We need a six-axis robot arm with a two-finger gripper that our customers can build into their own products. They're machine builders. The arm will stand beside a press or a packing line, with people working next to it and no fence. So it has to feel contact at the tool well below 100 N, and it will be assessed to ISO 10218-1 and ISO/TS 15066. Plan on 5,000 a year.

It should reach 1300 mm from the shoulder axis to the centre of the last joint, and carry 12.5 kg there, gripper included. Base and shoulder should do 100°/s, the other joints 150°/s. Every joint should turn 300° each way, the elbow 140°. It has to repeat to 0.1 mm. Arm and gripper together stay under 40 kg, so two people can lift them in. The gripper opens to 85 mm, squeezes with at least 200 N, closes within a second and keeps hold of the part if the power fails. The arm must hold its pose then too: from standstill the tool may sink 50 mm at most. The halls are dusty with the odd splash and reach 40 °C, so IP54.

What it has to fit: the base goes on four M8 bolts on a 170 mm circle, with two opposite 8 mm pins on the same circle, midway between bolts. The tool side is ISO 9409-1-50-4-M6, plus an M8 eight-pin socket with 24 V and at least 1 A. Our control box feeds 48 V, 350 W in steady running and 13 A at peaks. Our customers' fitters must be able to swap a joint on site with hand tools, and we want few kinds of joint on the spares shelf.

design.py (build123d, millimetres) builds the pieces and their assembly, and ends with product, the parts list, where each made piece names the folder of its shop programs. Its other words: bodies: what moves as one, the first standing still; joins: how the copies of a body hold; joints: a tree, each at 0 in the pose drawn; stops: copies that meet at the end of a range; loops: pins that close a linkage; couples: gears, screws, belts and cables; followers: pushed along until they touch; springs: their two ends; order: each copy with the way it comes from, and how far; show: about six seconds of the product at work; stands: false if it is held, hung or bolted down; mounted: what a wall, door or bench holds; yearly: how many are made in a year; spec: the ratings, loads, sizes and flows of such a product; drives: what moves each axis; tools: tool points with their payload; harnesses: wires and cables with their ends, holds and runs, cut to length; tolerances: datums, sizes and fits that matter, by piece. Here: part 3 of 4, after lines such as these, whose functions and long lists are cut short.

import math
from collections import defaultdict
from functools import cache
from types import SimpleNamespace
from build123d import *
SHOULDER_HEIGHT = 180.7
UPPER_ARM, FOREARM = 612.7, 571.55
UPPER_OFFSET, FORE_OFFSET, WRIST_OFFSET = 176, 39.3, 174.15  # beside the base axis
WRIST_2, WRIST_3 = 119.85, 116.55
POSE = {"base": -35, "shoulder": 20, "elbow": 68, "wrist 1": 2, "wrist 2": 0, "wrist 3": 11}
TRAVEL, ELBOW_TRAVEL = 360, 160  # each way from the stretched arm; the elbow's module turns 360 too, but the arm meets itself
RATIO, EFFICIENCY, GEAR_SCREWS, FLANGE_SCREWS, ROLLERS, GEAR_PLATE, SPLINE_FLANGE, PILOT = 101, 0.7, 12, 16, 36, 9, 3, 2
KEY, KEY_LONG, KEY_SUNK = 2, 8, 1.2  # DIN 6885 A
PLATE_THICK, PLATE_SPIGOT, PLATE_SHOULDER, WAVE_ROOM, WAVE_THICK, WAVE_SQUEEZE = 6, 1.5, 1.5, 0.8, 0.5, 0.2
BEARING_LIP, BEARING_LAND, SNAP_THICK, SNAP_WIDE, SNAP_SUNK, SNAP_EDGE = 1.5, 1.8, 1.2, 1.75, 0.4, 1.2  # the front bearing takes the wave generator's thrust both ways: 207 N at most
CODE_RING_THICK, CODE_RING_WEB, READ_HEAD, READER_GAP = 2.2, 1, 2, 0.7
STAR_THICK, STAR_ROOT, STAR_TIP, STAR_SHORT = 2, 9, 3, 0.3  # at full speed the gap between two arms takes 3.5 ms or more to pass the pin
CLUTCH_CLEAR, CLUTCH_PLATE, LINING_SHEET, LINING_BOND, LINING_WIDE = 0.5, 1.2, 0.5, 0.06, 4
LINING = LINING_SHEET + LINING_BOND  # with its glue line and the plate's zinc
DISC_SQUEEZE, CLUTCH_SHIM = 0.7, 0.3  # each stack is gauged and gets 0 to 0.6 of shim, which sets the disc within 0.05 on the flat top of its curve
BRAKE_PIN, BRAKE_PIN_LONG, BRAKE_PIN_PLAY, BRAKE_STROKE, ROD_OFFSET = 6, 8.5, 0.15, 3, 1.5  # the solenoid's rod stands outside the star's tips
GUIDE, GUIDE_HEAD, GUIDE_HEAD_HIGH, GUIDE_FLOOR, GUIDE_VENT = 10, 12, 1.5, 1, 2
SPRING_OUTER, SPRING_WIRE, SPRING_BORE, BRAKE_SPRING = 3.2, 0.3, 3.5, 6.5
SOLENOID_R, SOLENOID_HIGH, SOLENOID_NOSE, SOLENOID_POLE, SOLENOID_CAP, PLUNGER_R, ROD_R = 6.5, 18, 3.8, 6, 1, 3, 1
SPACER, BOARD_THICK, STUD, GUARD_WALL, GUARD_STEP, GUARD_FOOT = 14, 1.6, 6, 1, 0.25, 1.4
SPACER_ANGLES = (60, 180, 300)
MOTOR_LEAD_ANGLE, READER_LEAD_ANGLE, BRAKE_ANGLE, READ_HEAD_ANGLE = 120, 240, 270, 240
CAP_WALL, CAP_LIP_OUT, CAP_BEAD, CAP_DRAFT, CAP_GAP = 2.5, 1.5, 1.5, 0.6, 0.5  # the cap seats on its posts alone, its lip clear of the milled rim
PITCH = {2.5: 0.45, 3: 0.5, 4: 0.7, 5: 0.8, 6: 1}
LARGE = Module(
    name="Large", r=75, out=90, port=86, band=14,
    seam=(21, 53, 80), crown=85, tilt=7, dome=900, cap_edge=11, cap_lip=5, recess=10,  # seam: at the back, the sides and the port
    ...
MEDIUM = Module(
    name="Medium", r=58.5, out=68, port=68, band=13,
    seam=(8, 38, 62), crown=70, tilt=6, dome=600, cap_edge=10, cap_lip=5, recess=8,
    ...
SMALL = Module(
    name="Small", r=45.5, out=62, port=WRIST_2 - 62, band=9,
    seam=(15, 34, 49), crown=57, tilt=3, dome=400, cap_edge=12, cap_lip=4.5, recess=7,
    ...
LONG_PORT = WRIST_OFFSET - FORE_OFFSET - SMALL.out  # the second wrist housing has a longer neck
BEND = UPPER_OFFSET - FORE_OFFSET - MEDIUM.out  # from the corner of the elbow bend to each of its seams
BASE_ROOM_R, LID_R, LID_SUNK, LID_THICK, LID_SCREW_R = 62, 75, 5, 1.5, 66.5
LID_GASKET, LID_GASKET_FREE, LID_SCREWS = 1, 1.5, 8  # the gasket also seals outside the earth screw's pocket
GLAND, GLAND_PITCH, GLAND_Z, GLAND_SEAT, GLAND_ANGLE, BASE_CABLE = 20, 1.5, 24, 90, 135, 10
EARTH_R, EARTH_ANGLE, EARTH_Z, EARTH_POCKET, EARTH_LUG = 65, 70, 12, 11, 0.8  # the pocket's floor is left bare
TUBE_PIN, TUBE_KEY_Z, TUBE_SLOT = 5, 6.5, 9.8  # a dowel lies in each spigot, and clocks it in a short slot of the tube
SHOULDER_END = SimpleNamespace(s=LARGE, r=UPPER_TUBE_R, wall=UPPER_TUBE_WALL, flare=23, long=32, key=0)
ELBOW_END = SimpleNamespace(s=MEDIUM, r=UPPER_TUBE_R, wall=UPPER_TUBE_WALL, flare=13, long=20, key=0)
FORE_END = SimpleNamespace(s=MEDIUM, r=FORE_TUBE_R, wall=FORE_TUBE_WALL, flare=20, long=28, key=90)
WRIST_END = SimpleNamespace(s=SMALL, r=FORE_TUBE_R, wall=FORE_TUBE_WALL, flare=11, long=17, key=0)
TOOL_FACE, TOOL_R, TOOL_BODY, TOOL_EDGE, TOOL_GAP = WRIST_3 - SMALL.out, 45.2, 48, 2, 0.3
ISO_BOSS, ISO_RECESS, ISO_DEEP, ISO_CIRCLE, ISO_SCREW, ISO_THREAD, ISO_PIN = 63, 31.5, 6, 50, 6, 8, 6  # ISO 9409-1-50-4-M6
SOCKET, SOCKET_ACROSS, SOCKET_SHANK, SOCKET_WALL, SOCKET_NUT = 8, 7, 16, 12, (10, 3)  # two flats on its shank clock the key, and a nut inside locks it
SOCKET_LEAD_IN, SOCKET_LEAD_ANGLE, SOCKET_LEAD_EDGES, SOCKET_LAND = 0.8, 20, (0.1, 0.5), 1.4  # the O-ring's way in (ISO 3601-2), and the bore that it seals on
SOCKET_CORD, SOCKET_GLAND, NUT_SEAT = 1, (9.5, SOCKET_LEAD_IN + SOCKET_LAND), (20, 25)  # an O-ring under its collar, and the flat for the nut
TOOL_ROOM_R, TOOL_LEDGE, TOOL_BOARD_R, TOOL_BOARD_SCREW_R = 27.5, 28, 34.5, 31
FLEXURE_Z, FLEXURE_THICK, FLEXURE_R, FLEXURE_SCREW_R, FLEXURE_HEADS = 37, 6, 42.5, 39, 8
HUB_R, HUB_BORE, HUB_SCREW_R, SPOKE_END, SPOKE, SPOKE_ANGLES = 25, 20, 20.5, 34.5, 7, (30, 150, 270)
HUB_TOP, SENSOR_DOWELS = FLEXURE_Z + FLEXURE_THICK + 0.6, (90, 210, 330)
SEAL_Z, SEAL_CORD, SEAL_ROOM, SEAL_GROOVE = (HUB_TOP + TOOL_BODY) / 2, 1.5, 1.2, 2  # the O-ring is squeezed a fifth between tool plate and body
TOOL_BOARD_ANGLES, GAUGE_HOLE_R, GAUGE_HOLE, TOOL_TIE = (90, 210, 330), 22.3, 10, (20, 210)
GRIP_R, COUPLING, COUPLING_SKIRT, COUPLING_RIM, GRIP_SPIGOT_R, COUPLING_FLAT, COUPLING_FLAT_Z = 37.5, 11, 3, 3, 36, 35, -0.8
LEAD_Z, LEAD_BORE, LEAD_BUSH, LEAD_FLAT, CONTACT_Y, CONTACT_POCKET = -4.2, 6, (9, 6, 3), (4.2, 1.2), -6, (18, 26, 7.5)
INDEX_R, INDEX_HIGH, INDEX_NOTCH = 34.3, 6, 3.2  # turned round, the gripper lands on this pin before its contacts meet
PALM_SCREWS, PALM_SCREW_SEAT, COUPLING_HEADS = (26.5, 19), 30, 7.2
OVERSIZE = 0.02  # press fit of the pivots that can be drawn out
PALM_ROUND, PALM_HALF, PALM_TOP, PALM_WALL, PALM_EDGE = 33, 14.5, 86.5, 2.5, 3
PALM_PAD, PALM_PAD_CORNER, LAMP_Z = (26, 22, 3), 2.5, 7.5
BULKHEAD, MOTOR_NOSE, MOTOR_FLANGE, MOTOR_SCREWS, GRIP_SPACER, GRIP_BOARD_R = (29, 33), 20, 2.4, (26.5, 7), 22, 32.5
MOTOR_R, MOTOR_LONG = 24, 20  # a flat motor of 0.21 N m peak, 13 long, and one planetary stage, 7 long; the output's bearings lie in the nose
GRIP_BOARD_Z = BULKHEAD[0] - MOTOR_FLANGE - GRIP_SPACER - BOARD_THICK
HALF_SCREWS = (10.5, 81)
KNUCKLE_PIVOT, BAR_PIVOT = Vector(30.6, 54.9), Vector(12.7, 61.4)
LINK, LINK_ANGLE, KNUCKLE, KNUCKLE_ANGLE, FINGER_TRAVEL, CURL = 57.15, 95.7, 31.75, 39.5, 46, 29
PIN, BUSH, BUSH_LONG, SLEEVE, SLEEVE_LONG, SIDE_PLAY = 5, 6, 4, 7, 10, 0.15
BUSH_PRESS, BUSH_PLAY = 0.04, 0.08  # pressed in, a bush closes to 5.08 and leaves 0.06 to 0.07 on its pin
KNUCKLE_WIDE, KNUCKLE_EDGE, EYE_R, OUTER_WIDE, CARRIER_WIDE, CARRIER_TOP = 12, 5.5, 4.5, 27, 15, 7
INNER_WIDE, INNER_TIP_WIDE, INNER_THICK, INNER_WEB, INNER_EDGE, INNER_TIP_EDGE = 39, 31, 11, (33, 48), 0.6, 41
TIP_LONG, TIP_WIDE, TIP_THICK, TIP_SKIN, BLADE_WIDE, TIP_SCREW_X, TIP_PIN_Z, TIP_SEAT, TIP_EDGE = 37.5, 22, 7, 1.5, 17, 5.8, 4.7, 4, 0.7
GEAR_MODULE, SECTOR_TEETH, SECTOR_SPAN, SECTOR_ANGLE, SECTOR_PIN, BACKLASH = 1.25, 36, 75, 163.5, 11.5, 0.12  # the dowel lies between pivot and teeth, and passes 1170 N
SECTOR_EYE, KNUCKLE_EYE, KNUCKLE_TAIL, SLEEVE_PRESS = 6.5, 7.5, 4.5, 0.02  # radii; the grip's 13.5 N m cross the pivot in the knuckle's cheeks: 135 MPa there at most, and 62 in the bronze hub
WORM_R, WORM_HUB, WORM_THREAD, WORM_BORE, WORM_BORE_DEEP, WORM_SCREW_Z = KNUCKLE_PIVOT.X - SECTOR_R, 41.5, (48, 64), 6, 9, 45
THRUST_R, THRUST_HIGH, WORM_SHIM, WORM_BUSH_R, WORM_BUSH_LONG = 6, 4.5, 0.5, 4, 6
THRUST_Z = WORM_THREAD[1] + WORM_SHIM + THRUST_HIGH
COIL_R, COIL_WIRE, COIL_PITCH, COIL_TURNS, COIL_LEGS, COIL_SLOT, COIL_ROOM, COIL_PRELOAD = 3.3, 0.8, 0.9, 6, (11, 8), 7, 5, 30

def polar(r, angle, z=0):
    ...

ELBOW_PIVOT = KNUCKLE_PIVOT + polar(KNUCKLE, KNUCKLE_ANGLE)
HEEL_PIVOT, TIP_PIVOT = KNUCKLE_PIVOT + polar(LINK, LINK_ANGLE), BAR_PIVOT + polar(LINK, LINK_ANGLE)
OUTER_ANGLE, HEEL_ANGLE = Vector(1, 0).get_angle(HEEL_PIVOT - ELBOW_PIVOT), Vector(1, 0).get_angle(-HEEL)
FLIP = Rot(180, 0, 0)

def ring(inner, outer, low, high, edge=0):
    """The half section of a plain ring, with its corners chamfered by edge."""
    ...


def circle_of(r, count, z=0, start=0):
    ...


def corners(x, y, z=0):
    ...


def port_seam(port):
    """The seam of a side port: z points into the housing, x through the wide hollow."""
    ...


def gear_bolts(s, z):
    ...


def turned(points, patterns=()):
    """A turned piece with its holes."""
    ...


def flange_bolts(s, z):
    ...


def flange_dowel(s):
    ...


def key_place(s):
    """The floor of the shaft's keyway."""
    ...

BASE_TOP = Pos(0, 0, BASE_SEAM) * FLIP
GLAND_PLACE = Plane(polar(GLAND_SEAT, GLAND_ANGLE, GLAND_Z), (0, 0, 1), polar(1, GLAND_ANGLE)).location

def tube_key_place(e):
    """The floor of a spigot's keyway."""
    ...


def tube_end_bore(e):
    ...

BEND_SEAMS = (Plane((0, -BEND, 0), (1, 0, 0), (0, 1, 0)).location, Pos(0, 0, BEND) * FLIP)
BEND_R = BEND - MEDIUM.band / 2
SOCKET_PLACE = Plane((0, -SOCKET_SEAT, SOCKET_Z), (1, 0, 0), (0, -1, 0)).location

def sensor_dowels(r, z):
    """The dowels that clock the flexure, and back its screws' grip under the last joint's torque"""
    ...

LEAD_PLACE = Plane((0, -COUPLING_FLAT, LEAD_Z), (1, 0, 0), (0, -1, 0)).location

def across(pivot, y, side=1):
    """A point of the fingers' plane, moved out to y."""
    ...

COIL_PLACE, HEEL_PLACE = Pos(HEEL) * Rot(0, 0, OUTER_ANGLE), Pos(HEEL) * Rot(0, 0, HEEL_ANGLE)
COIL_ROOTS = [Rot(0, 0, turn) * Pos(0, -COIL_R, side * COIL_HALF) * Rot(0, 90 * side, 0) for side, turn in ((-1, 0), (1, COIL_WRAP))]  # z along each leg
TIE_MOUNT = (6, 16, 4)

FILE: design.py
def make_bearing_spring(s):
    """Three waves, whose crests are drawn a little into the faces that they press on."""
    inner, outer, middle = s.bearing[1] / 2 - 2.2, s.bearing[1] / 2 - 0.15, (WAVE_ROOM - WAVE_THICK) / 2
    rims = [Edge.make_spline([polar(r, a, middle + polar(middle + WAVE_SQUEEZE, 3 * a).Y) for a in range(0, 360, 15)], periodic=True) for r in (inner, outer)]
    with BuildPart() as part:
        add(Solid.extrude(Face.make_surface_from_curves(*rims), (0, 0, WAVE_THICK)))
    return part.part


def make_disc_spring(s):
    """Drawn at its fitted height."""
    outer, inner, thick, high = s.disc[0] / 2, s.disc[1] / 2, s.disc[2], s.disc_top - s.clutch_top
    return turned([(inner, high - thick), (outer - 0.5, 0), (outer, 0), (outer, thick), (inner + 0.5, high), (inner, high)])


def make_clutch_shim(s):  # DIN 988
    return turned(ring(s.star_seat_r + 0.05, s.shim / 2, 0, CLUTCH_SHIM))


def make_brake_lining(s):
    return turned(ring(s.clutch_r - LINING_WIDE, s.clutch_r, 0, LINING))


def make_motor_code_ring(s):
    """Its hub is centred on the shaft and seats on the shaft's end, at z = 0."""
    bore, seat, low = s.shaft_bore / 2, s.star_seat_r + 0.02, CODE_RING_WEB - CODE_RING_THICK
    return turned([(bore, 0), (seat, 0), (seat, low), (s.code_r, low, -0.3), (s.code_r, CODE_RING_WEB, -0.3), (bore, CODE_RING_WEB)])


def make_finger_bush():
    """Drawn free: its thin wall passes the whole press on to the bore."""
    return turned(ring((PIN + BUSH_PLAY + BUSH_PRESS) / 2, (BUSH + BUSH_PRESS) / 2, 0, BUSH_LONG))


def make_worm_bush():
    return turned(ring(WORM_BORE / 2, WORM_BUSH_R, 0, WORM_BUSH_LONG, 0.3))


def make_knuckle_sleeve():
    return turned(ring(PIN / 2 + 0.025, (SLEEVE + SLEEVE_PRESS) / 2, -SLEEVE_LONG / 2, SLEEVE_LONG / 2, 0.2))


THRUST_WASHER = 1.3


def make_thrust_washer():
    return turned(ring(WORM_BORE / 2 + 0.1, THRUST_R, 0, THRUST_WASHER))


def make_thrust_race():
    """The turning washer, with the row of balls as a bead"""
    bore, rim, under = WORM_BORE / 2, THRUST_R - 0.1, THRUST_HIGH - THRUST_WASHER
    return turned([(bore, under), (bore + 0.5, under), (bore + 1.1, THRUST_WASHER), (rim - 1, THRUST_WASHER), (rim - 0.4, under), (rim, under), (rim, THRUST_HIGH), (bore, THRUST_HIGH)])


def make_worm_shim():  # DIN 988
    return turned(ring(WORM_BORE / 2, THRUST_R, 0, WORM_SHIM))


def make_set_screw():  # ISO 4026 M4 x 4
    return turned(ring(0, 2, -4, 0, 0.45))


def make_light_pipe():
    return turned([(0, 0), (1.45, 0, -0.3), (1.45, 5, 0.6), (0, 5)])


# ================================================================ places, bodies, joins and order of assembly
PIECES, PLACES, BODIES, TIES = {}, defaultdict(list), defaultdict(list), defaultdict(dict)
JOINS, JOINTS, STOPS, FOLLOWERS, COUPLES, LOOPS, SPRINGS, DRIVES, ORDER = ([] for _ in range(9))
GREY, BLUE, BRIGHT, BLACK = "#8a8a86 paint", "#9cc4e4 plastic", "anodised aluminium", "black anodised"
AL_6061, AL_7075, AL_CAST = "aluminium 6061-T6", "aluminium 7075-T6", "aluminium A356"


def made(name, material, finish, **more):
    PIECES[name] = {"folder": name.lower().replace(" ", "_"), "material": material, "finish": finish, **more}
    return name


def bought(name, sold_as, material=None, finish=None, grams=None, **more):
    PIECES[name] = {"bought": sold_as, **{k: v for k, v in dict(material=material, finish=finish, grams=grams).items() if v}, **more}
    return name


def thread(d, start, end, male=False, pitch=None):
    return {"male": male, "d": d, "pitch": pitch or PITCH[d], "from": list(start), "to": list(end)}


def cap_screw(d, length):
    """Grade 12.9. All screws, spacers and pressed dowels go in with anaerobic locker."""
    return bought(f"Screw M{d}x{length}", f"ISO4762 M{d}x{length}")


def button_screw(length):
    return bought(f"Button screw M3x{length}", f"ISO7380 M3x{length}", finish="stainless steel")


def dowel(d, length):
    return bought(f"Dowel {d}x{length}", f"ISO2338 {d}x{length}")


def pull_dowel(length):
    """A finger's pivot that can be drawn out again by the M3 thread in its end"""
    return bought(f"Pull dowel {PIN}x{length}", f"hardened dowel pin with M3 extraction thread, {PIN} x {length}, {OVERSIZE} oversize", "steel", "bright steel",
                  threads=[thread(3, (0, 0, length), (0, 0, length - 6))])


def parallel_key():
    return bought("Shaft key", f"parallel key DIN6885 A {KEY} x {KEY} x {KEY_LONG}, steel C45", "steel C45", "bright steel", 0.24)


def post(length):
    return bought(f"Spacer M3x{length}", f"hexagon standoff M3 x {length}, male-female", "steel", "zinc steel", round(0.16 * length, 1),
                  threads=[thread(3, (0, 0, 0), (0, 0, -STUD), male=True), thread(3, (0, 0, length), (0, 0, length - 8))])


def put(piece, body, *places):
    """Places copies of a piece on a body, and gives their names."""
    copies = []
    for place in places:
        PLACES[piece].append(place)
        copies.append(f"{piece}-{len(PLACES[piece])}")
    BODIES[body] += copies
    return copies


def point(frame, *at):
    return [round(v, 4) for v in (frame * Pos(*at)).position]


def way(frame, *along):
    return [round(v, 7) for v in (frame * Pos(*along)).position - frame.position]


def step(copies, frame, side, travel):
    """Copies that come from one side of a frame: 1 or -1 along its z, or a direction."""
    return {"put": copies, "from": way(frame, (0, 0, side) if side in (1, -1) else side), "travel": travel}


def group(name, first, *steps):
    ORDER.append({"group": name, "steps": [{"put": first}, *steps]})
    return ["@" + name]


def join(how, copies, others):
    JOINS.extend([a, b, how] for a in copies for b in others)


def hinge(name, on, moves, frame, axis=(0, 0, 1), **more):
    JOINTS.append({"name": name, "type": "hinge", "on": on, "moves": moves, "at": point(frame), "axis": way(frame, axis), **more})


# ---------------------------------------------------------------- the links' frames, and each module in its link
LINK_1 = Rot(0, 0, POSE["base"]) * Pos(0, 0, SHOULDER_HEIGHT)
LINK_2 = LINK_1 * Pos(0, -UPPER_OFFSET, 0) * Rot(0, POSE["shoulder"], 0)
LINK_3 = LINK_2 * Pos(0, UPPER_OFFSET - FORE_OFFSET, UPPER_ARM) * Rot(0, POSE["elbow"], 0)
LINK_4 = LINK_3 * Pos(0, FORE_OFFSET - WRIST_OFFSET, FOREARM) * Rot(0, POSE["wrist 1"], 0)
LINK_5 = LINK_4 * Pos(0, 0, WRIST_2) * Rot(0, 0, POSE["wrist 2"])
TOOL = LINK_5 * Rot(0, 90, 0) * Pos(0, 0, SMALL.out) * Rot(0, 0, POSE["wrist 3"])
GRIPPER = TOOL * Pos(0, 0, TOOL_FACE + COUPLING)


def axis(name, s, link, z, to_port, to_cap, body, output, port=None):
    frame = link * Plane((0, 0, z), to_port, to_cap).location
    return SimpleNamespace(name=name, s=s, frame=frame, body=body, output=output, port=port or s.port, seam=frame * port_seam(port or s.port))


J1 = axis("base", LARGE, LINK_1, 0, (0, -1, 0), (0, 0, 1), "shoulder link", "foot")
J2 = axis("shoulder", LARGE, LINK_2, 0, (0, 0, 1), (0, -1, 0), "upper arm", "shoulder link")
J3 = axis("elbow", MEDIUM, LINK_2, UPPER_ARM, (0, 0, -1), (0, -1, 0), "upper arm", "forearm")
J4 = axis("wrist 1", SMALL, LINK_3, FOREARM, (0, 0, -1), (0, 1, 0), "forearm", "wrist 1 link")
J5 = axis("wrist 2", SMALL, LINK_4, 0, (0, 1, 0), (0, 0, -1), "wrist 1 link", "wrist 2 link", LONG_PORT)
J6 = axis("wrist 3", SMALL, LINK_5, 0, (0, 0, -1), (-1, 0, 0), "wrist 2 link", "tool")
AXES = (J1, J2, J3, J4, J5, J6)


def build_motor(j, housing_name):
    """Housing, stator, shaft and rear plate. A mandrel in its bore holds the shaft until the plate is on; the seal goes in last, in view, over its lead-in."""
    s, at, size, rotor = j.s, j.frame, j.s.name, j.name + " rotor"
    motor = f"frameless torque motor {2 * s.stator_r} x {s.stack}, 48 V, {s.torque} N m at {s.amps} A, {s.rpm} rpm"
    j.housing = put(made(housing_name, AL_CAST, GREY), j.body, at)
    stack = put(bought(f"{size} stator stack", motor, "electrical steel", "grey steel", s.grams["stack"]), j.body, at)
    j.windings = put(bought(f"{size} stator windings", motor, "copper wire", "copper", s.grams["windings"]), j.body, at)
    seal = put(bought(f"{size} shaft seal", "radial shaft seal {} x {} x {}, NBR".format(*s.seal), "rubber NBR", "black rubber", s.seal[2] * 2), j.body, at * Pos(0, 0, s.gear_seat))
    j.shaft = put(made(f"{size} motor shaft", "alloy steel 42CrMo4", "steel"), rotor, at)
    magnets = put(bought(f"{size} rotor", motor, "steel and NdFeB magnets", "nickel", s.grams["rotor"]), rotor, at)
    bearing = shaft_bearing(j, j.body, s.rear_bearing)
    washer = put(bought(f"{size} bearing spring", f"wave washer for a {s.bearing[1]} mm bearing, {WAVE_THICK} thick, 2 high when free", "spring steel", "steel", 0.6, flexible=True), j.body, at * Pos(0, 0, s.rear_bearing + s.bearing[2]))
    j.plate = put(made(f"{size} rear plate", AL_6061, "aluminium"), j.body, at)
    j.pin_at = at * Pos(polar(s.brake_r, BRAKE_ANGLE, s.deck + GUIDE_HEAD_HIGH - BRAKE_PIN_LONG))
    j.guide = put(made("Brake pin guide", "steel C45", "steel"), j.body, j.pin_at)
    screws = put(cap_screw(s.plate_screw, 12), j.body, *[at * Pos(polar(s.rib_r, a, s.deck)) for a in s.ribs])
    join("glue", stack, j.housing)
    join("press", seal, j.housing)
    join("glue", magnets, j.shaft)
    join("press", j.guide, j.plate)
    plate = group(j.name + " rear plate", j.plate, step(j.guide, at, 1, 20))
    shaft = group(rotor, j.shaft, step(magnets, at, 1, 80), step(bearing, at, 1, 40))
    return [step(stack + j.windings, at, 1, 130), step(shaft, at, 1, 190), step(washer, at, 1, 90), step(plate, at, 1, 90), step(screws, at, 1, 90), step(seal, at, -1, 70)]


def shaft_bearing(j, body, z):
    s, place = j.s, j.frame * Pos(0, 0, z)
    name = "ball bearing 6180{} 2RS, {} x {} x {}".format(s.bearing[0] // 5, *s.bearing)
    inner = put(bought(f"{s.name} bearing inner ring", name, "bearing steel", "steel", round(0.35 * s.grams["bearing"])), j.name + " rotor", place)
    outer = put(bought(f"{s.name} bearing outer ring", name, "bearing steel", "steel", round(0.65 * s.grams["bearing"])), body, place)
    join("press", inner, j.shaft)
    return inner + outer


def build_gear(j, seam):
    """Gear unit with its output bearing and encoder, output flange and guard tube. The flange's wide tooth meets the seam's wide hollow."""
    s, at, size, out = j.s, j.frame, j.s.name, seam * FLIP * Pos(0, 0, j.s.out)
    gear = f"strain wave reducer, high-torque hat type {s.gear}, {RATIO} to 1, {s.gear_peak} N m repeated peak, with crossed roller bearing and absolute output encoder"
    taps = [thread(s.screw, p, p + (0, 0, GEAR_PLATE - 1)) for p in flange_bolts(s, s.gear_face)]
    outer = put(bought(f"{size} gear outer ring", gear, "bearing steel", "grey steel", s.grams["outer"]), j.body, at)
    spline = put(bought(f"{size} flexspline", gear, "alloy steel", "steel", s.grams["spline"]), j.body, at)
    j.reader = put(bought(f"{size} output encoder reader", gear, "FR4", "green plastic", 2), j.body, at)
    output = put(bought(f"{size} gear output ring", gear, "bearing steel", "bright steel", s.grams["output"], threads=taps), j.output, out)
    rollers = put(bought(f"{size} crossed rollers", gear, "bearing steel", "bright steel", s.grams["rollers"]), j.output, out)
    track = put(bought(f"{size} output encoder ring", gear, "bonded ferrite", "black plastic", 5), j.output, out)
    cam = put(bought(f"{size} wave generator", gear, "bearing steel", "bright steel", s.grams["cam"]), j.name + " rotor", at)
    key = put(parallel_key(), j.name + " rotor", at * key_place(s).location)
    gear_screws = put(cap_screw(s.screw, s.gear_screw), j.body, *[at * Pos(p) * FLIP for p in gear_bolts(s, s.gear_heads)])
    bearing = shaft_bearing(j, j.output, s.front_bearing)
    snap = put(bought(f"{size} snap ring", f"snap ring without lugs for a {s.bearing[0]} mm shaft, {SNAP_WIDE} x {SNAP_THICK}", "spring steel", "blackened steel", flexible=True),
               j.name + " rotor", at * Pos(0, 0, s.front_bearing))
    pin = put(dowel(3, 8), j.output, out * Pos(flange_dowel(s) - (0, 0, 4)))
    flange = put(made(f"{size} output flange", AL_7075, "aluminium"), j.output, out)
    guard = put(made(f"{size} guard tube", "PA6", "white plastic"), j.output, out)
    flange_screws = put(cap_screw(s.screw, s.flange_screw), j.output, *[out * Pos(p) * FLIP for p in flange_bolts(s, s.flange_heads)])
    slide = put(made(f"{size} slide ring", "PTFE", "white plastic"), j.body, at)
    join("glue", bearing[1:], output)  # retaining compound takes up the last play between the inner flange and the output flange's pilot
    join("snap", snap, j.shaft)
    join("glue", guard, flange)
    join("press", pin, flange)
    join("press", slide, j.housing)  # the band's edge keeps it seated when the PTFE has crept
    hinge(j.name + " rotor", j.body, j.name + " rotor", at)
    COUPLES.append({"follows": j.name + " rotor", "drive": j.name, "ratio": RATIO * j.sense, "between": cam + (spline if j in (J1, J2) else output), "unit": True})
    # Peak is the controller's limit. Rated is what the motor holds without end; averaged over its turns, the large gear bears 281 N m and the medium one 140
    DRIVES.append({"joint": j.name, "by": [j.windings[0].replace("windings", "stack"), j.windings[0].replace("stator windings", "rotor")], "rated": s.rated, "peak": s.peak, "speed": s.speed, "brake": True})
    hub = group(j.name + " output", flange, step(guard, at, 1, 30), step(pin, at, 1, 20))
    return [{"put": key, "path": [way(at, 4, 0, 0), way(at, 0, 0, -40)]},
            step(outer + spline + j.reader + output + rollers + track + cam, at, -1, 70), step(gear_screws, at, -1, 70), step(slide, at, -1, 20),
            step(bearing, at, -1, 30), step(snap, at, -1, 30), step(hub, at, -1, 150), step(flange_screws, at, -1, 30)]


def build_brake_and_board(j):
    """Brake star between its lined plates, motor encoder, and the drive board with the brake's solenoid; the pin is drawn pushed in, clear of the star."""
    s, at, size, rotor, brake, catch = j.s, j.frame, j.s.name, j.name + " rotor", j.name + " brake", j.name + " brake pin"
    encoder = f"magnetic encoder ring {2 * s.code_r} on a flanged hub, and read head, ABZ"
    solenoid = f"tubular push solenoid {2 * SOLENOID_R:.0f} x {SOLENOID_HIGH}, 12 V, 2 W, 72 ohm, stroke {BRAKE_STROKE}, 1.4 N at 48 V and 6% duty, holding 4 N at 12 V"
    coil_at, sides = at * Pos(polar(s.solenoid_r, BRAKE_ANGLE, s.board + BOARD_THICK)), (at * Pos(0, 0, s.clutch), at * Pos(0, 0, s.clutch_top) * FLIP)
    plates = put(made(f"{size} clutch plate", "steel DC01", "zinc steel"), rotor, *sides)
    linings = put(bought(f"{size} brake lining", f"friction washer {2 * s.clutch_r} x {2 * (s.clutch_r - LINING_WIDE)} x {LINING}, organic, dry, friction 0.35", "phenolic laminate", "#5a4632 plastic"),
                  rotor, *[side * Pos(0, 0, CLUTCH_PLATE) for side in sides])
    star = put(made(f"{size} brake star", "steel C45", "steel"), j.name + " star", at * Pos(0, 0, s.star))
    disc = put(bought(f"{size} disc spring", "disc spring with a flat curve, {} x {} x {}, {} high when free".format(*s.disc), "spring steel", "grey steel"), rotor, at * Pos(0, 0, s.clutch_top))
    shim = put(bought(f"{size} clutch shim", f"shim ring DIN 988 {s.circlip[0]} x {s.shim} x {CLUTCH_SHIM}, thickness picked to suit", "steel", "steel"), rotor, at * Pos(0, 0, s.disc_top))
    clip = put(bought(f"{size} circlip", "shaft circlip DIN 471 {} x {}, groove {}".format(*s.circlip), "spring steel", "blackened steel", 2, flexible=True), rotor, at * Pos(0, 0, s.clip))
    track = put(bought(f"{size} motor encoder ring", encoder, "steel", "black plastic", s.code_r), rotor, at * Pos(0, 0, s.shaft_end))
    spacers = put(post(SPACER), j.body, *[at * Rot(0, 0, a) * Pos(s.spacer_r, 0, s.deck) for a in SPACER_ANGLES])
    j.board = put(made(f"{size} drive board", "FR4", "green"), j.body, at * Pos(0, 0, s.board))
    head = put(bought("Encoder read head", "magnetic encoder read head, surface mount, ABZ, 3.3 V", "FR4", "black plastic", 1), j.body, at * Rot(0, 0, READ_HEAD_ANGLE) * Pos(s.code_r - 3, 0, s.board))
    j.coil = put(bought("Brake solenoid", solenoid, "steel", "zinc steel", 14, threads=[thread(6, (0, 0, 0), (0, 0, -SOLENOID_NOSE), True, 0.5)]), j.body, coil_at)
    nut = put(bought("Solenoid nut", "panel nut M6 x 0.5", "brass", "nickel", 0.5, threads=[thread(6, (0, 0, 0), (0, 0, -2), pitch=0.5)]), j.body, coil_at * Pos(0, 0, -BOARD_THICK))
    plunger = put(bought("Brake plunger", solenoid, "steel", "steel", 2.4), brake, coil_at)
    pin = put(made("Brake pin", "steel C45", "steel"), catch, j.pin_at)
    spring = put(made("Brake spring", "spring steel", "steel"), j.body, j.pin_at)
    screws = put(button_screw(8), j.body, *[at * Pos(polar(s.spacer_r, a, s.board + BOARD_THICK)) for a in SPACER_ANGLES])
    j.posts = {a: put(post(long), j.body, at * Rot(0, 0, a) * Pos(s.post_r, 0, s.deck))[0] for a, long in s.posts.items()}
    join("snap", clip, j.shaft)
    join("glue", track, j.shaft)
    join("solder", head, j.board)
    lined = []
    for k, (plate, lining, side) in enumerate(zip(plates, linings, sides)):
        join("glue", [lining], [plate])
        lined.append(group(f"{j.name} lined plate {k + 1}", [plate], step([lining], side, 1, 10)))
    hinge(j.name + " slip", rotor, j.name + " star", at * Pos(0, 0, s.star + STAR_THICK / 2), holds_by=linings[1:] + star)  # slips above what the stretched, loaded arm asks, and under the gear's peak
    JOINTS.extend({"name": name, "type": "slide", "on": j.body, "moves": name, "at": point(place), "axis": way(at, 0, 0, 1), "range": [0, BRAKE_STROKE]} for name, place in ((brake, coil_at), (catch, j.pin_at)))
    FOLLOWERS.append({"joint": catch, "between": pin + plunger, "toward": 1})  # the rod only bears on the pin's end, so the two need not be in line
    STOPS.extend({"joint": brake, "at": end, "between": plunger + j.coil} for end in (0, BRAKE_STROKE))
    SPRINGS.append({"copy": spring[0], "from": [j.body, point(j.pin_at)], "to": [catch, point(j.pin_at, 0, 0, BRAKE_SPRING)]})
    DRIVES.append({"joint": brake, "by": j.coil + plunger, "rated": 1.4, "peak": 1.4, "speed": 100})  # across the open gap, at 950 ampere-turns; closed, a quarter of them holds over 4 N
    board = group(j.name + " board", j.board, step(head, at, -1, 10), step(j.coil + plunger, at, 1, 20), step(nut, at, -1, 20))
    return [step(copies, at, 1, 80) for copies in (spring, pin, lined[0], star, lined[1], disc, shim, clip, track, spacers, board, screws, list(j.posts.values()))]


def module(j, housing_name, seam, turns_about=1):
    """One joint, built aside. turns_about: the joint counts about the module's z (1) or against it (-1)."""
    housing_moves, travel = j in (J1, J2), ELBOW_TRAVEL if j is J3 else TRAVEL
    j.sense = -turns_about if housing_moves else turns_about
    hinge(j.name, *((j.output, j.body) if housing_moves else (j.body, j.output)), j.frame * Pos(0, 0, j.s.race), (0, 0, turns_about), range=[-travel - POSE[j.name], travel - POSE[j.name]])
    steps = [*build_motor(j, housing_name), *build_gear(j, seam), *build_brake_and_board(j)]
    return group(j.name + " module", j.housing, *steps)


def tie_mount(body, at, on):
    """A mount, stuck on a piece, and the hold that it gives a bundle along its z."""
    mount = put(bought("Tie mount", "adhesive cable tie mount 6 x 16", "PA6", "white plastic", 0.3), body, at)
    join("glue", mount, on)
    return mount, {"tie": mount[0], "at": point(at, -TIE_MOUNT[2] - 3, 0, 0), "along": way(at, 0, 0, 1)}


def tube(name, body, ends):
    """An arm tube, clocked, pressed and bonded onto its two flared ends; each has a mount that the wires are tied to."""
    collars, keyed, mounts = [put(made(piece, AL_6061, BRIGHT), body, seam * FLIP) for piece, _, seam in ends], [], []
    for end, collar, (piece, e, seam) in zip(("near", "far"), collars, ends):
        at, key_at = seam * FLIP * Rot(0, 0, e.key) * Pos(math.sqrt(tube_end_bore(e) ** 2 - TIE_MOUNT[0] ** 2 / 4), 0, e.long + 10), seam * FLIP * tube_key_place(e).location
        mount, hold = tie_mount(body, at, collar)
        mounts.append({"put": mount, "path": [way(at, -20, 0, 0), way(at, 0, 0, -70)]})
        pin = put(dowel(KEY, TUBE_PIN), body, key_at * Pos(-TUBE_PIN / 2, 0, KEY / 2) * Rot(0, 90, 0))
        join("glue", pin, collar)
        keyed.append(group(piece.lower(), collar, step(pin, key_at, 1, 10)))
        TIES[name][end] = hold | {"after": "@" + name.lower()}
    _, e, seam = ends[0]
    frame = seam * FLIP * Rot(0, 0, e.key)
    pipe = put(made(name, "aluminium 6063-T6", BRIGHT), body, frame * Pos(0, 0, e.long))
    join("press", pipe, collars[0] + collars[1])
    join("glue", pipe, collars[0] + collars[1])  # spread in the tube behind its mouth, so that the spigot wipes it away from the land
    return group(name.lower(), keyed[0], step(pipe, frame, 1, 40), step(keyed[1], frame, 1, 40), *mounts)


def connect(copies, s, seam, side, body):
    """Meshes a seam's teeth, closes the two clamp halves over its lips, and stretches the band over them."""
    turns = [seam, seam * Rot(0, 0, 180)]
    halves = put(made(f"{s.name} clamp half", AL_7075, "aluminium"), body, *turns)
    screws = put(cap_screw(*s.clamp_screw), body, *[t * Pos(s.clamp_screw_r, s.clamp_seat, 0) * Rot(-90, 0, 0) for t in turns])
    band = put(made(f"{s.name} band", "rubber NBR", "black rubber"), body, seam)
    ORDER.extend([step(copies, seam, side, 40), *[step([copy], t, (0, 1, 0), 90) for each in (halves, screws) for copy, t in zip(each, turns)], {"put": band, "in_place": "opened"}])


def build_tool_flange():
    """Body, force sensor, board and socket."""
    body, side = put(made("Tool body", AL_6061, BRIGHT), "tool", TOOL), TOOL * SOCKET_PLACE
    socket = put(bought("Tool socket", "M8 panel socket, 8 pins, front mounting, shank with two flats, with leads", "brass", "nickel", 6,
                        threads=[thread(SOCKET, (0, 0, -SOCKET_GLAND[1]), (0, 0, -SOCKET_SHANK), True, 1), thread(SOCKET, (0, 0, 1.5), (0, 0, 8), True, 1)]), "tool", side)
    socket_seal = put(bought("Socket seal", f"ORING {SOCKET}x{SOCKET_CORD}"), "tool", side * Pos(0, 0, -SOCKET_LEAD_IN - SOCKET_LAND / 2))
    nut = put(bought("Socket nut", f"panel nut M{SOCKET} x 1", "brass", "nickel", 1, threads=[thread(SOCKET, (0, 0, 0), (0, 0, -SOCKET_NUT[1]), pitch=1)]), "tool", side * Pos(0, 0, -SOCKET_WALL))
    board = put(made("Tool board", "FR4", "green"), "tool", TOOL * Pos(0, 0, TOOL_LEDGE + BOARD_THICK) * FLIP)
    board_screws = put(cap_screw(2.5, 6), "tool", *[TOOL * Pos(polar(TOOL_BOARD_SCREW_R, a, TOOL_LEDGE + BOARD_THICK)) for a in TOOL_BOARD_ANGLES])
    mount, TIES["Tool board"] = tie_mount("tool", TOOL * Plane(polar(*TOOL_TIE, TOOL_LEDGE), (0, 0, 1), polar(1, TOOL_TIE[1] + 90)).location, board)
    flexure = put(made("Sensor flexure", AL_7075, "aluminium"), "tool", TOOL)
    gauges = put(bought("Strain gauge", "foil strain gauge, two full bridges, 1 kilohm, matched to aluminium, with twisted leads", "polyimide", "#b9772e plastic", 0.1), "tool",
                 *[TOOL * Rot(0, 0, a) * Pos((HUB_R + SPOKE_END) / 2, 0, FLEXURE_Z) for a in SPOKE_ANGLES])
    seal = put(bought("Sensor seal", f"ORING 82x{SEAL_CORD}"), "tool", TOOL * Pos(0, 0, SEAL_Z))
    plate = put(made("Tool plate", AL_7075, BRIGHT), "tool", TOOL)
    hub_screws = put(cap_screw(3, 12), "tool", *[TOOL * Pos(p) * FLIP for p in circle_of(HUB_SCREW_R, 6, FLEXURE_Z)])
    rim_screws = put(cap_screw(3, 35), "tool", *[TOOL * Pos(p) * FLIP for p in circle_of(FLEXURE_SCREW_R, 6, FLEXURE_HEADS)])
    rim_pins, hub_pins = [put(dowel(3, 8), "tool", *[TOOL * Pos(p) for p in sensor_dowels(r, z - 4)]) for r, z in ((FLEXURE_SCREW_R, FLEXURE_Z), (HUB_SCREW_R, HUB_TOP))]
    join("glue", gauges, flexure)
    join("press", rim_pins + hub_pins, flexure)
    sensor = group("force sensor", flexure, step(rim_pins, TOOL, -1, 10), step(hub_pins, TOOL, 1, 10),
                   step(gauges, TOOL, -1, 10), step(plate, TOOL, 1, 20), step(hub_screws, TOOL, -1, 20), {"put": seal, "in_place": "opened"})
    return group("tool flange", body, step(socket_seal, side, 1, 10), step(socket, side, 1, 30), step(nut, side, -1, 10),
                 step(board, TOOL, 1, 40), step(board_screws, TOOL, 1, 30), step(mount, TOOL, -1, 40), step(sensor, TOOL, 1, 30), step(rim_screws, TOOL, -1, 50))

def build_finger(side, hand):
    """One finger: a five-bar linkage that a spring holds against its stop, so that the pad stays parallel until the inner bar meets the work."""
    plane = hand * Plane.XZ.location
    on = lambda pivot, angle=0: plane * Pos(pivot) * Rot(0, 0, angle)
    knuckle_at, outer_at, inner_at, tip_at = on(KNUCKLE_PIVOT, KNUCKLE_ANGLE), on(ELBOW_PIVOT, OUTER_ANGLE), on(BAR_PIVOT, LINK_ANGLE), on(TIP_PIVOT)
    to_front = FLIP if side == "left" else Location()
    names = {k: f"{side} {k}" for k in ("knuckle", "outer bar", "inner bar", "tip")}
    f = SimpleNamespace(plane=plane, joint="fingers" if side == "right" else names["knuckle"])

    def bushed(link, body, wide, *pivots):
        steps = []
        for face, z in ((1, wide / 2 - BUSH_LONG), (-1, -wide / 2)):
            bushes = put(bought("Finger bush", "plain bearing bush 5 x 6 x 4, polymer, bore 5.05 to 5.11 once pressed in", "acetal (POM)", "dark grey plastic", 0.05), names[body], *[on(p) * Pos(0, 0, z) for p in pivots])
            join("press", bushes, link)
            steps.append(step(bushes, plane, face, 10))
        return steps

    def pinned(link, body, pivot, long):
        pin = put(pull_dowel(long) if pivot is ELBOW_PIVOT else dowel(PIN, long), body, on(pivot) * to_front * Pos(0, 0, -long / 2))
        join("press", pin, link)
        return step(pin, plane, 1, 50)

    knuckle = put(made("Knuckle", AL_7075, BRIGHT), names["knuckle"], knuckle_at)
    f.sector = put(made("Worm sector", "phosphor bronze", "bronze"), names["knuckle"], knuckle_at * Rot(0, 0, SECTOR_ANGLE) * to_front)
    key = put(dowel(3, KNUCKLE_WIDE), names["knuckle"], knuckle_at * Pos(polar(SECTOR_PIN, SECTOR_ANGLE, -KNUCKLE_WIDE / 2)))
    sleeve = put(bought("Knuckle sleeve", f"wrapped composite bush {PIN} x {SLEEVE} x {SLEEVE_LONG}", "steel with bronze and PTFE lining", "steel", 1.4), names["knuckle"], knuckle_at)
    outer = put(made("Outer bar", AL_6061, BLACK), names["outer bar"], outer_at)
    inner = put(made("Inner bar", AL_6061, BLACK), names["inner bar"], inner_at)
    carrier = put(made("Tip carrier", AL_7075, BLACK), names["tip"], tip_at)
    spring = put(made("Finger spring", "spring steel", "steel", flexible=True), names["outer bar"], tip_at * COIL_PLACE)
    tip = put(made("Fingertip", AL_6061, BRIGHT), names["tip"], tip_at * Pos(0, CARRIER_TOP, 0))
    pad = put(made("Finger pad", "silicone", "black rubber"), names["tip"], tip_at * Pos(0, CARRIER_TOP, 0))
    tip_pin = put(dowel(2, 5), names["tip"], tip_at * Pos(TIP_SCREW_X, CARRIER_TOP - 3, TIP_PIN_Z) * Rot(-90, 0, 0))
    tip_screw = put(cap_screw(4, 12), names["tip"], tip_at * Pos(TIP_SCREW_X, CARRIER_TOP + TIP_SEAT, 0) * Rot(-90, 0, 0))
    stubs = [put(pull_dowel(12), "tool", inner_at * turn * Pos(0, 0, INNER_WIDE / 2 - 12)) for turn in (Location(), FLIP)]
    join("press", key + sleeve, knuckle + f.sector)
    join("press", tip_pin, carrier)
    join("overmould", pad, tip)
    for stub, half in zip(stubs, ("Front palm-1", "Rear palm-1")[::1 if side == "right" else -1]):
        join("press", stub, [half])
    hinge(f.joint, "tool", names["knuckle"], knuckle_at, (0, 0, -1), **({"range": [0, FINGER_TRAVEL]} if side == "right" else {}))
    hinge(f"{side} curl", names["knuckle"], names["outer bar"], outer_at, (0, 0, -1), range=[0, CURL], after={"fingers": FINGER_TRAVEL - 15})
    hinge(names["inner bar"], "tool", names["inner bar"], inner_at)
    hinge(names["tip"], names["inner bar"], names["tip"], tip_at)
    LOOPS.append({"between": [names["tip"], names["outer bar"]], "at": point(on(HEEL_PIVOT)), "axis": way(plane, 0, 0, 1)})
    FOLLOWERS.append({"joint": f"{side} curl", "between": outer + knuckle, "toward": -1})
    legs = [point(tip_at * COIL_PLACE * root, 0, 0, leg) for root, leg in zip(COIL_ROOTS, COIL_LEGS)]
    SPRINGS.append({"copy": spring[0], "from": [names["outer bar"], legs[0]], "to": [names["tip"], legs[1]]})
    drive = group(names["knuckle"], knuckle, step(f.sector, knuckle_at, tuple(polar(1, SECTOR_ANGLE)), 30), step(sleeve, plane, 1, 20), step(key, plane, 1, 20), *bushed(knuckle, "knuckle", KNUCKLE_WIDE, ELBOW_PIVOT))
    end = group(names["tip"], carrier, *bushed(carrier, "tip", CARRIER_WIDE, TIP_PIVOT, HEEL_PIVOT), step(spring, outer_at, (-1, 0, 0), 20), step(outer, outer_at, (-1, 0, 0), 30),
                pinned(outer, names["outer bar"], HEEL_PIVOT, OUTER_WIDE + 1))
    bar = group(names["inner bar"], inner, *bushed(inner, "inner bar", INNER_WIDE, BAR_PIVOT))
    f.inside = [{"put": drive, "path": [way(plane, 3, 0, 0), way(GRIPPER, 0, -40, 0)]}, pinned(["Rear palm-1"], "tool", KNUCKLE_PIVOT, 24) | {"from": way(GRIPPER, 0, -1, 0)}]
    f.outside = [step(bar, plane, (1, 0, 0), 70), step(stubs[0], plane, 1, 20), step(stubs[1], plane, -1, 20),
                 step(end, plane, (0, 1, 0), 60), pinned(outer, names["outer bar"], ELBOW_PIVOT, OUTER_WIDE + 1), pinned(inner, names["inner bar"], TIP_PIVOT, INNER_TIP_WIDE + 1),
                 step(tip_pin, plane, (0, 1, 0), 10), step(group(f"{side} fingertip", tip, step(pad, plane, (0, 1, 0), 40)), plane, (0, 1, 0), 50), step(tip_screw, plane, (0, 1, 0), 50)]
    return f


def build_gripper():
    at, front_side = GRIPPER, (0, -1, 0)
    motor_name = f"brushless pancake planetary gear motor {2 * MOTOR_R} mm, 24 V 20 W, 0.7 ohm, 10 to 1, 490 rpm, 0.4 N m at 1 A, 1.9 N m at 4.8 A peak, Hall sensors"
    rear = put(made("Rear palm", "aluminium A380", "black paint"), "tool", at)
    front = put(made("Front palm", "aluminium A380", "black paint"), "tool", at * Rot(0, 0, 180))
    motor = put(bought("Gripper motor", motor_name, "steel", "steel", 125), "tool", at)
    shaft = put(bought("Gripper motor shaft", motor_name, "steel", "bright steel", 5), "worm", at)
    worm = put(made("Worm", "alloy steel 42CrMo4", "steel"), "worm", at)
    grub = put(bought("Set screw M4x4", "ISO4026 M4x4"), "worm", at * Pos(0, WORM_BORE / 2 + 3.5, WORM_SCREW_Z) * Rot(-90, 0, 0))
    shim = put(bought("Worm shim", f"shim ring DIN 988 6 x 12 x {WORM_SHIM}", "steel", "steel", 0.3), "worm", at * Pos(0, 0, WORM_THREAD[1]))  # picked from 0.3 to 0.7 for under 0.1 of end play
    bush = put(bought("Worm bush", "sintered bronze bush 6 x 8 x 6", "sintered bronze", "bronze", 1), "tool", at * Pos(0, 0, THRUST_Z))
    thrust_name, seats = "thrust ball bearing F6-12M, 6 x 12 x 4.5, 2.2 kN static", (at * Pos(0, 0, WORM_HUB - THRUST_HIGH), at * Pos(0, 0, THRUST_Z) * FLIP)
    lower, upper = map(list, zip(put(bought("Thrust washer", thrust_name, "bearing steel", "steel", 0.8), "tool", *seats),
                                 put(bought("Thrust race", thrust_name, "bearing steel", "steel", 1.4), "worm", *seats)))
    half_screws = put(cap_screw(3, 16), "tool", *[at * Pos(across(HALF_SCREWS, PALM_HALF - 3.5, side)) * Rot(-90, 0, 0) for side in (1, -1)])
    spacers = put(post(GRIP_SPACER), "tool", *[at * Pos(p) * FLIP for p in corners(*MOTOR_SCREWS, BULKHEAD[0] - MOTOR_FLANGE)])
    board = put(made("Gripper board", "FR4", "green"), "tool", at * Pos(0, 0, GRIP_BOARD_Z))
    board_screws = put(button_screw(8), "tool", *[at * Pos(p) * FLIP for p in corners(*MOTOR_SCREWS, GRIP_BOARD_Z)])
    lamp = put(bought("Status light pipe", "light pipe 2.9 x 5", "PC", "#1f4dff plastic", 0.1), "tool", at * Pos(0, 4.7 - GRIP_R, LAMP_Z) * Rot(90, 0, 0))
    pad = put(made("Palm pad", "silicone", "grey rubber"), "tool", at * Pos(0, 0, PALM_TOP))
    join("glue", lamp, front)
    join("glue", pad, rear)
    right, left = build_finger("right", at), build_finger("left", at * Rot(0, 0, 180))
    hinge("worm", "tool", "worm", at * Pos(0, 0, KNUCKLE_PIVOT.Y))
    COUPLES.extend([{"follows": "worm", "drive": "fingers", "ratio": -SECTOR_TEETH, "between": worm + right.sector},
                    {"follows": left.joint, "drive": "worm", "ratio": -1 / SECTOR_TEETH, "between": left.sector + worm}])
    STOPS.append({"joint": "fingers", "at": FINGER_TRAVEL, "between": right.sector + rear})
    # 235 N on each pad and 150 mm/s. In lithium grease (friction 0.1) the worm passes 42% and locks itself, so the current is cut once the fingers grip.
    # Stalled at 4.8 A, motor and bridge take 31 W: 1.3 A from the 24 V.
    DRIVES.append({"joint": "fingers", "by": motor + shaft, "rated": 6, "peak": 27, "speed": 81})
    drive = group("worm drive", motor + shaft, step(lower, at, 1, 20), step(worm, at, 1, 20), step(grub, at, (0, 1, 0), 20), step(shim, at, 1, 15), step(upper, at, 1, 15), step(bush, at, 1, 15))
    return group("gripper", rear, step(drive, at, front_side, 40), *right.inside, *left.inside, step(front, at, front_side, 40), step(half_screws, at, (0, 1, 0), 30),
                 step(lamp, at, front_side, 10), *[step(copies, at, -1, 40) for copies in (spacers, board, board_screws)], step(pad, at, 1, 10), *right.outside, *left.outside)


def build_robot():
    floor = Location()
    base = put(made("Base", AL_6061, BRIGHT), "foot", floor)
    gland = put(bought("Cable gland", "EMC cable gland M20 x 1.5 for 6 to 12 mm, brass, with a contact spring for the screen", "brass", "nickel", 35,
                       threads=[thread(GLAND, (0, 0, 0), (0, 0, -8), True, GLAND_PITCH)]), "foot", GLAND_PLACE)
    earth = put(cap_screw(4, 10), "foot", Pos(polar(EARTH_R, EARTH_ANGLE, EARTH_Z - EARTH_LUG)) * FLIP)
    lid = put(made("Base lid", "aluminium 5052-H32", "aluminium"), "foot", Pos(0, 0, LID_SUNK - LID_GASKET - LID_THICK))
    lid_gasket = put(bought("Base lid gasket", f"flat ring {2 * LID_R} x {2 * BASE_ROOM_R} x {LID_GASKET_FREE}, closed-cell silicone sponge, self-adhesive, with {LID_SCREWS} holes", "silicone", "grey rubber", 4),
                     "foot", Pos(0, 0, LID_SUNK - LID_GASKET))
    join("glue", lid_gasket, lid)
    sealed_lid = group("base lid", lid, step(lid_gasket, floor, 1, 10))
    lid_screws = put(button_screw(8), "foot", *[Pos(p) * FLIP for p in circle_of(LID_SCREW_R, LID_SCREWS, LID_SUNK - LID_GASKET - LID_THICK)])
    chain = [(module(J1, "Large housing", BASE_TOP), LARGE, BASE_TOP, -1, "foot"),
             (module(J2, "Large housing", J1.seam, -1), LARGE, J1.seam, -1, J1.body),
             (tube("Upper tube", J2.body, [("Shoulder tube end", SHOULDER_END, J2.seam), ("Elbow tube end", ELBOW_END, J3.seam)]), LARGE, J2.seam, -1, J2.body),
             (module(J3, "Medium housing", LINK_3 * BEND_SEAMS[0], -1), MEDIUM, J3.seam, 1, J3.body),
             (put(made("Elbow bend", AL_CAST, GREY), J4.body, LINK_3), MEDIUM, LINK_3 * BEND_SEAMS[0], 1, J4.body),
             (tube("Forearm tube", J4.body, [("Forearm tube end", FORE_END, LINK_3 * BEND_SEAMS[1]), ("Wrist tube end", WRIST_END, J4.seam)]), MEDIUM, LINK_3 * BEND_SEAMS[1], -1, J4.body),
             (module(J4, "Small housing", J5.seam), SMALL, J4.seam, 1, J4.body),
             (module(J5, "Long small housing", J6.seam, -1), SMALL, J5.seam, 1, J5.body),
             (module(J6, "Small housing", TOOL, -1), SMALL, J6.seam, 1, J6.body),
             (build_tool_flange(), SMALL, TOOL, 1, "tool")]
    gripper = build_gripper()
    ORDER.extend([{"put": base}, step(gland, GLAND_PLACE, 1, 30), step(earth, floor, -1, 30)])
    for link in chain:
        connect(*link)
    ORDER.extend([step(sealed_lid, floor, -1, 20), step(lid_screws, floor, -1, 20)])
    for j in AXES:
        s = j.s
        gasket = put(made(f"{s.name} cap gasket", "rubber NBR", "black rubber"), j.body, j.frame)
        cover = put(made(f"{s.name} cap", "ASA", BLUE), j.body, j.frame)
        screws = put(button_screw(8), j.body, *[j.frame * Pos(polar(s.post_r, a, s.deck + long + CAP_WALL)) for a, long in s.posts.items()])
        join("glue", gasket, cover)
        sealed = group(j.name + " cap", cover, step(gasket, j.frame, -1, 80))
        ORDER.extend(step(copies, j.frame, 1, 80) for copies in (sealed, screws))
    pin = put(dowel(ISO_PIN, 8), "tool", TOOL * Pos(0, -ISO_CIRCLE / 2, TOOL_FACE - 5.5))
    coupling = put(made("Coupling", AL_6061, BLACK), "tool", GRIPPER)
    bolts = put(cap_screw(ISO_SCREW, 10), "tool", *[GRIPPER * Pos(p) for p in circle_of(ISO_CIRCLE / 2, 4, -COUPLING_HEADS, 45)])
    contacts = put(bought("Spring contacts", "spring contact block 2 x 5, pitch 2.54, 2 A, with locating pegs", "PBT-GF30", "black plastic", 1.5), "tool", GRIPPER * Pos(0, CONTACT_Y + 6, 0))
    index = put(dowel(3, 12), "tool", GRIPPER * Pos(0, INDEX_R, INDEX_HIGH - 12))
    relief = put(bought("Lead bush", f"strain relief grommet for flat cable, for a {LEAD_BORE} mm hole", "rubber NBR", "black rubber", 0.3), "tool", GRIPPER * LEAD_PLACE)
    palm_screws = put(cap_screw(5, 40), "tool", *[GRIPPER * Pos(p) for p in corners(*PALM_SCREWS, PALM_SCREW_SEAT)])
    plug_name = "M8 angled plug, 8 pins, moulded"
    plug = put(bought("Tool plug", plug_name, "PA6", "black plastic", 4), "tool", TOOL * SOCKET_PLACE)
    nut = put(bought("Tool plug nut", plug_name, "brass", "nickel", 2, threads=[thread(8, (0, 0, 2.5), (0, 0, 8), pitch=1)]), "tool", TOOL * SOCKET_PLACE)
    join("press", pin, ["Tool plate-1"])
    join("glue", contacts, coupling)
    join("press", index + relief, coupling)
    fitted = group("coupling", coupling, step(index, GRIPPER, 1, 20), step(relief, GRIPPER * LEAD_PLACE, 1, 20))
    ORDER.extend([*[step(copies, GRIPPER, 1, 30) for copies in (pin, fitted, bolts, contacts, gripper)], step(palm_screws, GRIPPER, 1, 180), step(plug + nut, TOOL * SOCKET_PLACE, 1, 20)])


build_robot()

# ================================================================ wiring
HEAVY_SET, LIGHT_SET = ["+48V", "+48V", "GND", "GND", "BUS_A", "BUS_B", "PE"], ["+48V", "GND", "BUS_A", "BUS_B", "PE"]
TOOL_PINS = ["TOOL_A", "TOOL_B", "DI1", "DI0", "+24V", "DO1", "DO0", "GND"]
GRIP_PHASES, GRIP_HALLS = ["U", "V", "W"], ["+3V3", "GND", "HALL_U", "HALL_V", "HALL_W"]
PHASE_ANGLE, HALL_ANGLE = 108, 294  # their sockets stand beside the motor
CONTACT_NETS = ["+24V", "+24V", "TOOL_A", "TOOL_A", "TOOL_B", "TOOL_B", "GND", "GND", "GND", "GND"]  # each wire is soldered across both tails of its pair
TOOL_INLET, TOOL_HEADER, GRIP_HEADER, GAUGE_HEADER, GAUGE_LEAD = 5, 18, 28.3, 14.5, 55
TOOL_AMPS = 1.5


def gauge_nets(k):
    return ["EXCITE", f"BEND{k}_P", f"BEND{k}_N", f"SHEAR{k}_P", f"SHEAR{k}_N", "GND"]


def drive_sockets(s):
    """The sockets J1 to J5 on top of a drive board"""
    socket = lambda series, r, angle, nets: SimpleNamespace(series=series, r=r, angle=angle, nets=nets)
    return {"shaft": socket("VH", s.board_r / 2 + 4, 187 if s is SMALL else 180, {LARGE: HEAVY_SET, MEDIUM: ["FUSED", *LIGHT_SET[1:]], SMALL: LIGHT_SET}[s]),
            "port": socket("VH", s.board_r - 9, 0, LIGHT_SET if s is SMALL else HEAVY_SET),
            "motor": socket("VH", s.board_r - (6 if s is SMALL else 8), MOTOR_LEAD_ANGLE, list("UVW" if s is SMALL else "UUVVWW")),  # 10 A a contact
            "output encoder": socket("PH", s.board_r - 5, READER_LEAD_ANGLE - 5, ["+3V3", "GND", "CLOCK", "DATA"]),
            "brake": socket("PH", s.solenoid_r - 6, BRAKE_ANGLE + 45, ["+48V", "BRAKE"])}


# Supply: 48 V from the control box through the base cable, 7 A without end and 13 A at peaks, passed from board to board with the RS-485 bus.
# The controller plans its moves within that power: no joint gets its full torque and its full speed at once.
# Two fuses guard what lies behind them: 5 A on the elbow's board for the wrists, 2 A on the tool board. The bus ends in 120 ohm there and in the control box.
# Each drive board makes 12 V (0.6 A) for its gate drivers and 3.3 V (0.6 A) for its processor and both encoders.
# Each motor hangs on its own board's bridge (J3), the output encoder on J4, the brake solenoid on the switch Q7 (J5); the motor encoder's head is on the board.
# Q7 gives the 12 V coil the full 48 V for 50 ms, while the motor backs the star off the pin, and then a quarter of it, or up to 28% as the board's thermistor reads warmer.
# The tool board makes 0, 12 or 24 V for the tool socket, 1.5 A with a trip that latches off at 1.8, and a quiet 3.3 V for the strain gauges; the gripper's board drives its motor from that 24 V.
# Mains, main fuse, braking resistor and stop button are the control box's. A stop slows the arm under power and then cuts the 48 V; the springs lift all six brake pins into their stars.
# Earth comes to a screw in the base and the screen to the gland. From that screw a core of every wire set passes it from board to board, past all bearings and bonded joints.
# Each board earths its module or the tool body at a plated mounting hole; the seams' bare teeth and the tubes' bare lands earth what lies between.
HARNESSES = []
COLOURS = {"+48V": "red", "+24V": "red", "+3V3": "orange", "GND": "black", "BUS_A": "white", "BUS_B": "green", "U": "brown", "V": "yellow", "W": "blue", "PE": "green-yellow"}
PLUG_TOP = {"VH": BOARD_THICK + 16.6, "PH": BOARD_THICK + 8.2}
MOTOR_WIRES = {LARGE: ("AWG16 PTFE", LARGE.amps / 2), MEDIUM: ("AWG18 PTFE", MEDIUM.amps / 2), SMALL: ("AWG22 silicone", SMALL.amps)}
LEAD_LENGTHS = {LARGE: (79, 111, 22), MEDIUM: (73, 96, 19), SMALL: (65, 86, 18)}  # motor, output encoder, brake
TIE_OFF, TIE_SLANT, TIE_HIGH = 6, 45, {LARGE: 22, MEDIUM: 16, SMALL: 12}  # beside its post, across it, and over the board
POST_LENGTHS = {LARGE: 90, MEDIUM: 85, SMALL: 70}  # from the plug to that tie
TIE_SLACK = 0.5  # the bundle is drawn straight between its mounts, clear of the tube's wall
BASE_CABLE_WAY, STRIP_R = [[-105, 160, 8], [-10, 315, 7], [60, 380, 15], [130, 420, 6]], 50  # the first half metre of 6 m


def harness(name, after, first, last, via, wires, holds=None, **cover):
    """Wires from one end to the other, pin to pin. via: free lengths, points and holds; wires: net, size and amps of each."""
    HARNESSES.append({"name": name, "after": after, "ends": {"a": first, "b": last}, "holds": holds or {}, "runs": [{"via": ["a", *via, "b"], **cover}],
                      "wires": [[net, f"a.{k + 1}", f"b.{k + 1}", f"{size} {COLOURS.get(net, 'grey')}", amps] for k, (net, size, amps) in enumerate(wires)]})
    return HARNESSES[-1]


def on_board(j, socket):
    """The contacts are crimped on the bench, and pushed into their housing after threading."""
    return {"board": j.board[0], "ref": f"J{list(drive_sockets(j.s)).index(socket) + 1}", "fitted_in_place": socket != "brake", "keyed": "label"}


def leads(copy, frame, at, out, row, pitch, by="lead"):
    return {"on": copy, "by": by, "at": point(frame, at), "out": way(frame, out), "row": way(frame, row), "pitch": pitch}


def points(frame, *places):
    return [point(frame, place) for place in places]


def over_the_edge(j, socket):
    """From under a drive board round its edge, and down into a socket."""
    s, k = j.s, drive_sockets(j.s)[socket]
    edge, top = min(s.board_r + 5.5, s.r - s.wall - 4), s.board + PLUG_TOP[k.series]
    return points(j.frame, *[polar(r, k.angle, z) for r, z in ((edge, s.board), (edge, top), ((edge + k.r) / 2, top + (edge - k.r) / 2 + 1))])


def wire_module(j):
    s, at, fitted = j.s, j.frame, f"@{j.name} board"
    sockets, (motor, encoder, brake) = drive_sockets(s), LEAD_LENGTHS[s]
    start = polar(s.gap_r + 4, MOTOR_LEAD_ANGLE, s.stack_high + s.winding)
    harness(f"{j.name} motor leads", fitted, leads(j.windings[0], at, start, polar(0.3, MOTOR_LEAD_ANGLE, 1).normalized(), polar(1, MOTOR_LEAD_ANGLE + 90), 1.2), on_board(j, "motor"),
            [motor, point(at, polar((s.gap_r + s.board_r) / 2 + 4, MOTOR_LEAD_ANGLE, s.deck + 2)), *over_the_edge(j, "motor")], [(net, *MOTOR_WIRES[s]) for net in sockets["motor"].nets])
    start = polar(s.bolt_r, READER_LEAD_ANGLE, s.ring_back)  # the gear unit comes with this lead sealed in
    harness(f"{j.name} encoder lead", fitted, leads(j.reader[0], at, start, (0, 0, 1), polar(1, READER_LEAD_ANGLE + 90), 0.7), on_board(j, "output encoder"),
            [encoder, point(at, start.X, start.Y, s.shelf), *over_the_edge(j, "output encoder")], [(net, "AWG28 PTFE", 0.03) for net in sockets["output encoder"].nets], cover="twisted")
    coil, plug = polar(s.solenoid_r, BRAKE_ANGLE, s.board + 17), polar(sockets["brake"].r, sockets["brake"].angle, s.board + 17)
    out = (plug - coil).normalized()
    harness(f"{j.name} brake lead", fitted, leads(j.coil[0], at, coil + out * SOLENOID_R, out, out.cross(Vector(0, 0, 1)), 1.5), on_board(j, "brake"),
            [brake], [(net, "AWG26 silicone", 0.17) for net in sockets["brake"].nets])


def post_tie(j, socket):
    """The tie at a cap's post that keeps a joint's twist off a socket's crimps: rising past the post for the shaft's wires, straight up it for the port's."""
    s, angle = j.s, j.s.ties[socket]
    at, along = {"shaft": (polar(s.post_r - TIE_OFF, angle, s.board + TIE_HIGH[s]), polar(1, angle - 90, math.tan(math.radians(TIE_SLANT))).normalized()),
                 "port": (polar(s.post_r, angle, s.board + 9) + polar(TIE_OFF, angle + 90), Vector(0, 0, -1))}[socket]
    return {"tie": j.posts[angle], "at": point(j.frame, at), "along": way(j.frame, along)}


def to_the_post(j):
    """From a board's inner socket over to its tie."""
    s, r = j.s, drive_sockets(j.s)["shaft"].r
    return points(j.frame, polar(0.7 * r, 150, s.board + PLUG_TOP["VH"] + 0.3 * r), polar(0.72 * s.post_r, s.ties["shaft"] + 22, s.board + TIE_HIGH[s] - 7))


def down_the_shaft(j):
    """From the tie in a loose arch to the guard tube, through it to the joint's output, and round the elbow's bend."""
    s, angle = j.s, j.s.ties["shaft"]
    top, bend = s.board + TIE_HIGH[s], points(LINK_3, (0, -0.2 * BEND_R, 0.25 * BEND_R), (0, 0.4 * BEND_R, BEND)) if j is J3 else []
    return points(j.frame, polar(0.65 * s.post_r, angle - 25, top + 8), polar(0.25 * s.post_r, angle - 30, top + 9), (0, 0, s.board + 7), (0, 0, s.board - 5), (0, 0, 3 - s.out)) + bend


def out_of_the_port(j):
    """From a board's outer socket past the stator's sleeve to the middle of the port."""
    return [*over_the_edge(j, "port")[::-1], point(j.frame, j.s.board_r + 8, 0, 6)]


def wire_set(nets, size, amps):
    return [(net, "AWG22 silicone", 0.05) if "BUS" in net else (net, size + " silicone", 0 if net == "PE" else amps) for net in nets]


def twisted(*via):
    return {"via": list(via), "cover": "twisted"}


def wire_base():
    inward, (*lying, far_end) = way(GLAND_PLACE, 0, 0, -1), BASE_CABLE_WAY
    supply = harness("base cable", "@base module", on_board(J1, "shaft"), {"by": "strip", "at": point(GLAND_PLACE, 0, 0, STRIP_R - GLAND_SEAT), "along": inward}, [], wire_set(HEAVY_SET, "AWG18", 3.5),
                     {"post": post_tie(J1, "shaft"), "gland": {"by": "Cable gland-1", "at": point(GLAND_PLACE, 0, 0, 7), "along": inward}})
    supply["ends"].update(box={"by": "open", "at": far_end, "out": list((Vector(lying[-1]) - Vector(far_end)).normalized())},
                          earth={"on": "Screw M4x10-1", "by": "ring M4", "at": list(polar(EARTH_R, EARTH_ANGLE, EARTH_Z)), "out": list(polar(-1, EARTH_ANGLE)), "row": [0, 0, -1]})
    supply["wires"][-1][1] = "earth.1"
    supply["runs"] = [twisted("a", POST_LENGTHS[LARGE], *to_the_post(J1), "post"), twisted("post", 330, *down_the_shaft(J1), [0, 0, GLAND_Z + 30], "b"),
                      ["earth", 70, "b"], ["b", GLAND_SEAT + 7 - STRIP_R, "gland", 480, *lying, "box"]]
    supply["cables"] = [{"kind": "7x1.0 screened robot cable, the bus a twisted pair", "d": BASE_CABLE, "from": "box", "to": "b",
                         "cores": [[net, str(k + 1), str(k + 1), COLOURS[net], amps] for k, (net, *_, amps) in enumerate(supply["wires"])]}]
    supply["wires"].append(["PE", "earth.1", "a.7", *supply["wires"][-1][3:]])  # the ring's 2.5 mm2 barrel takes both wires
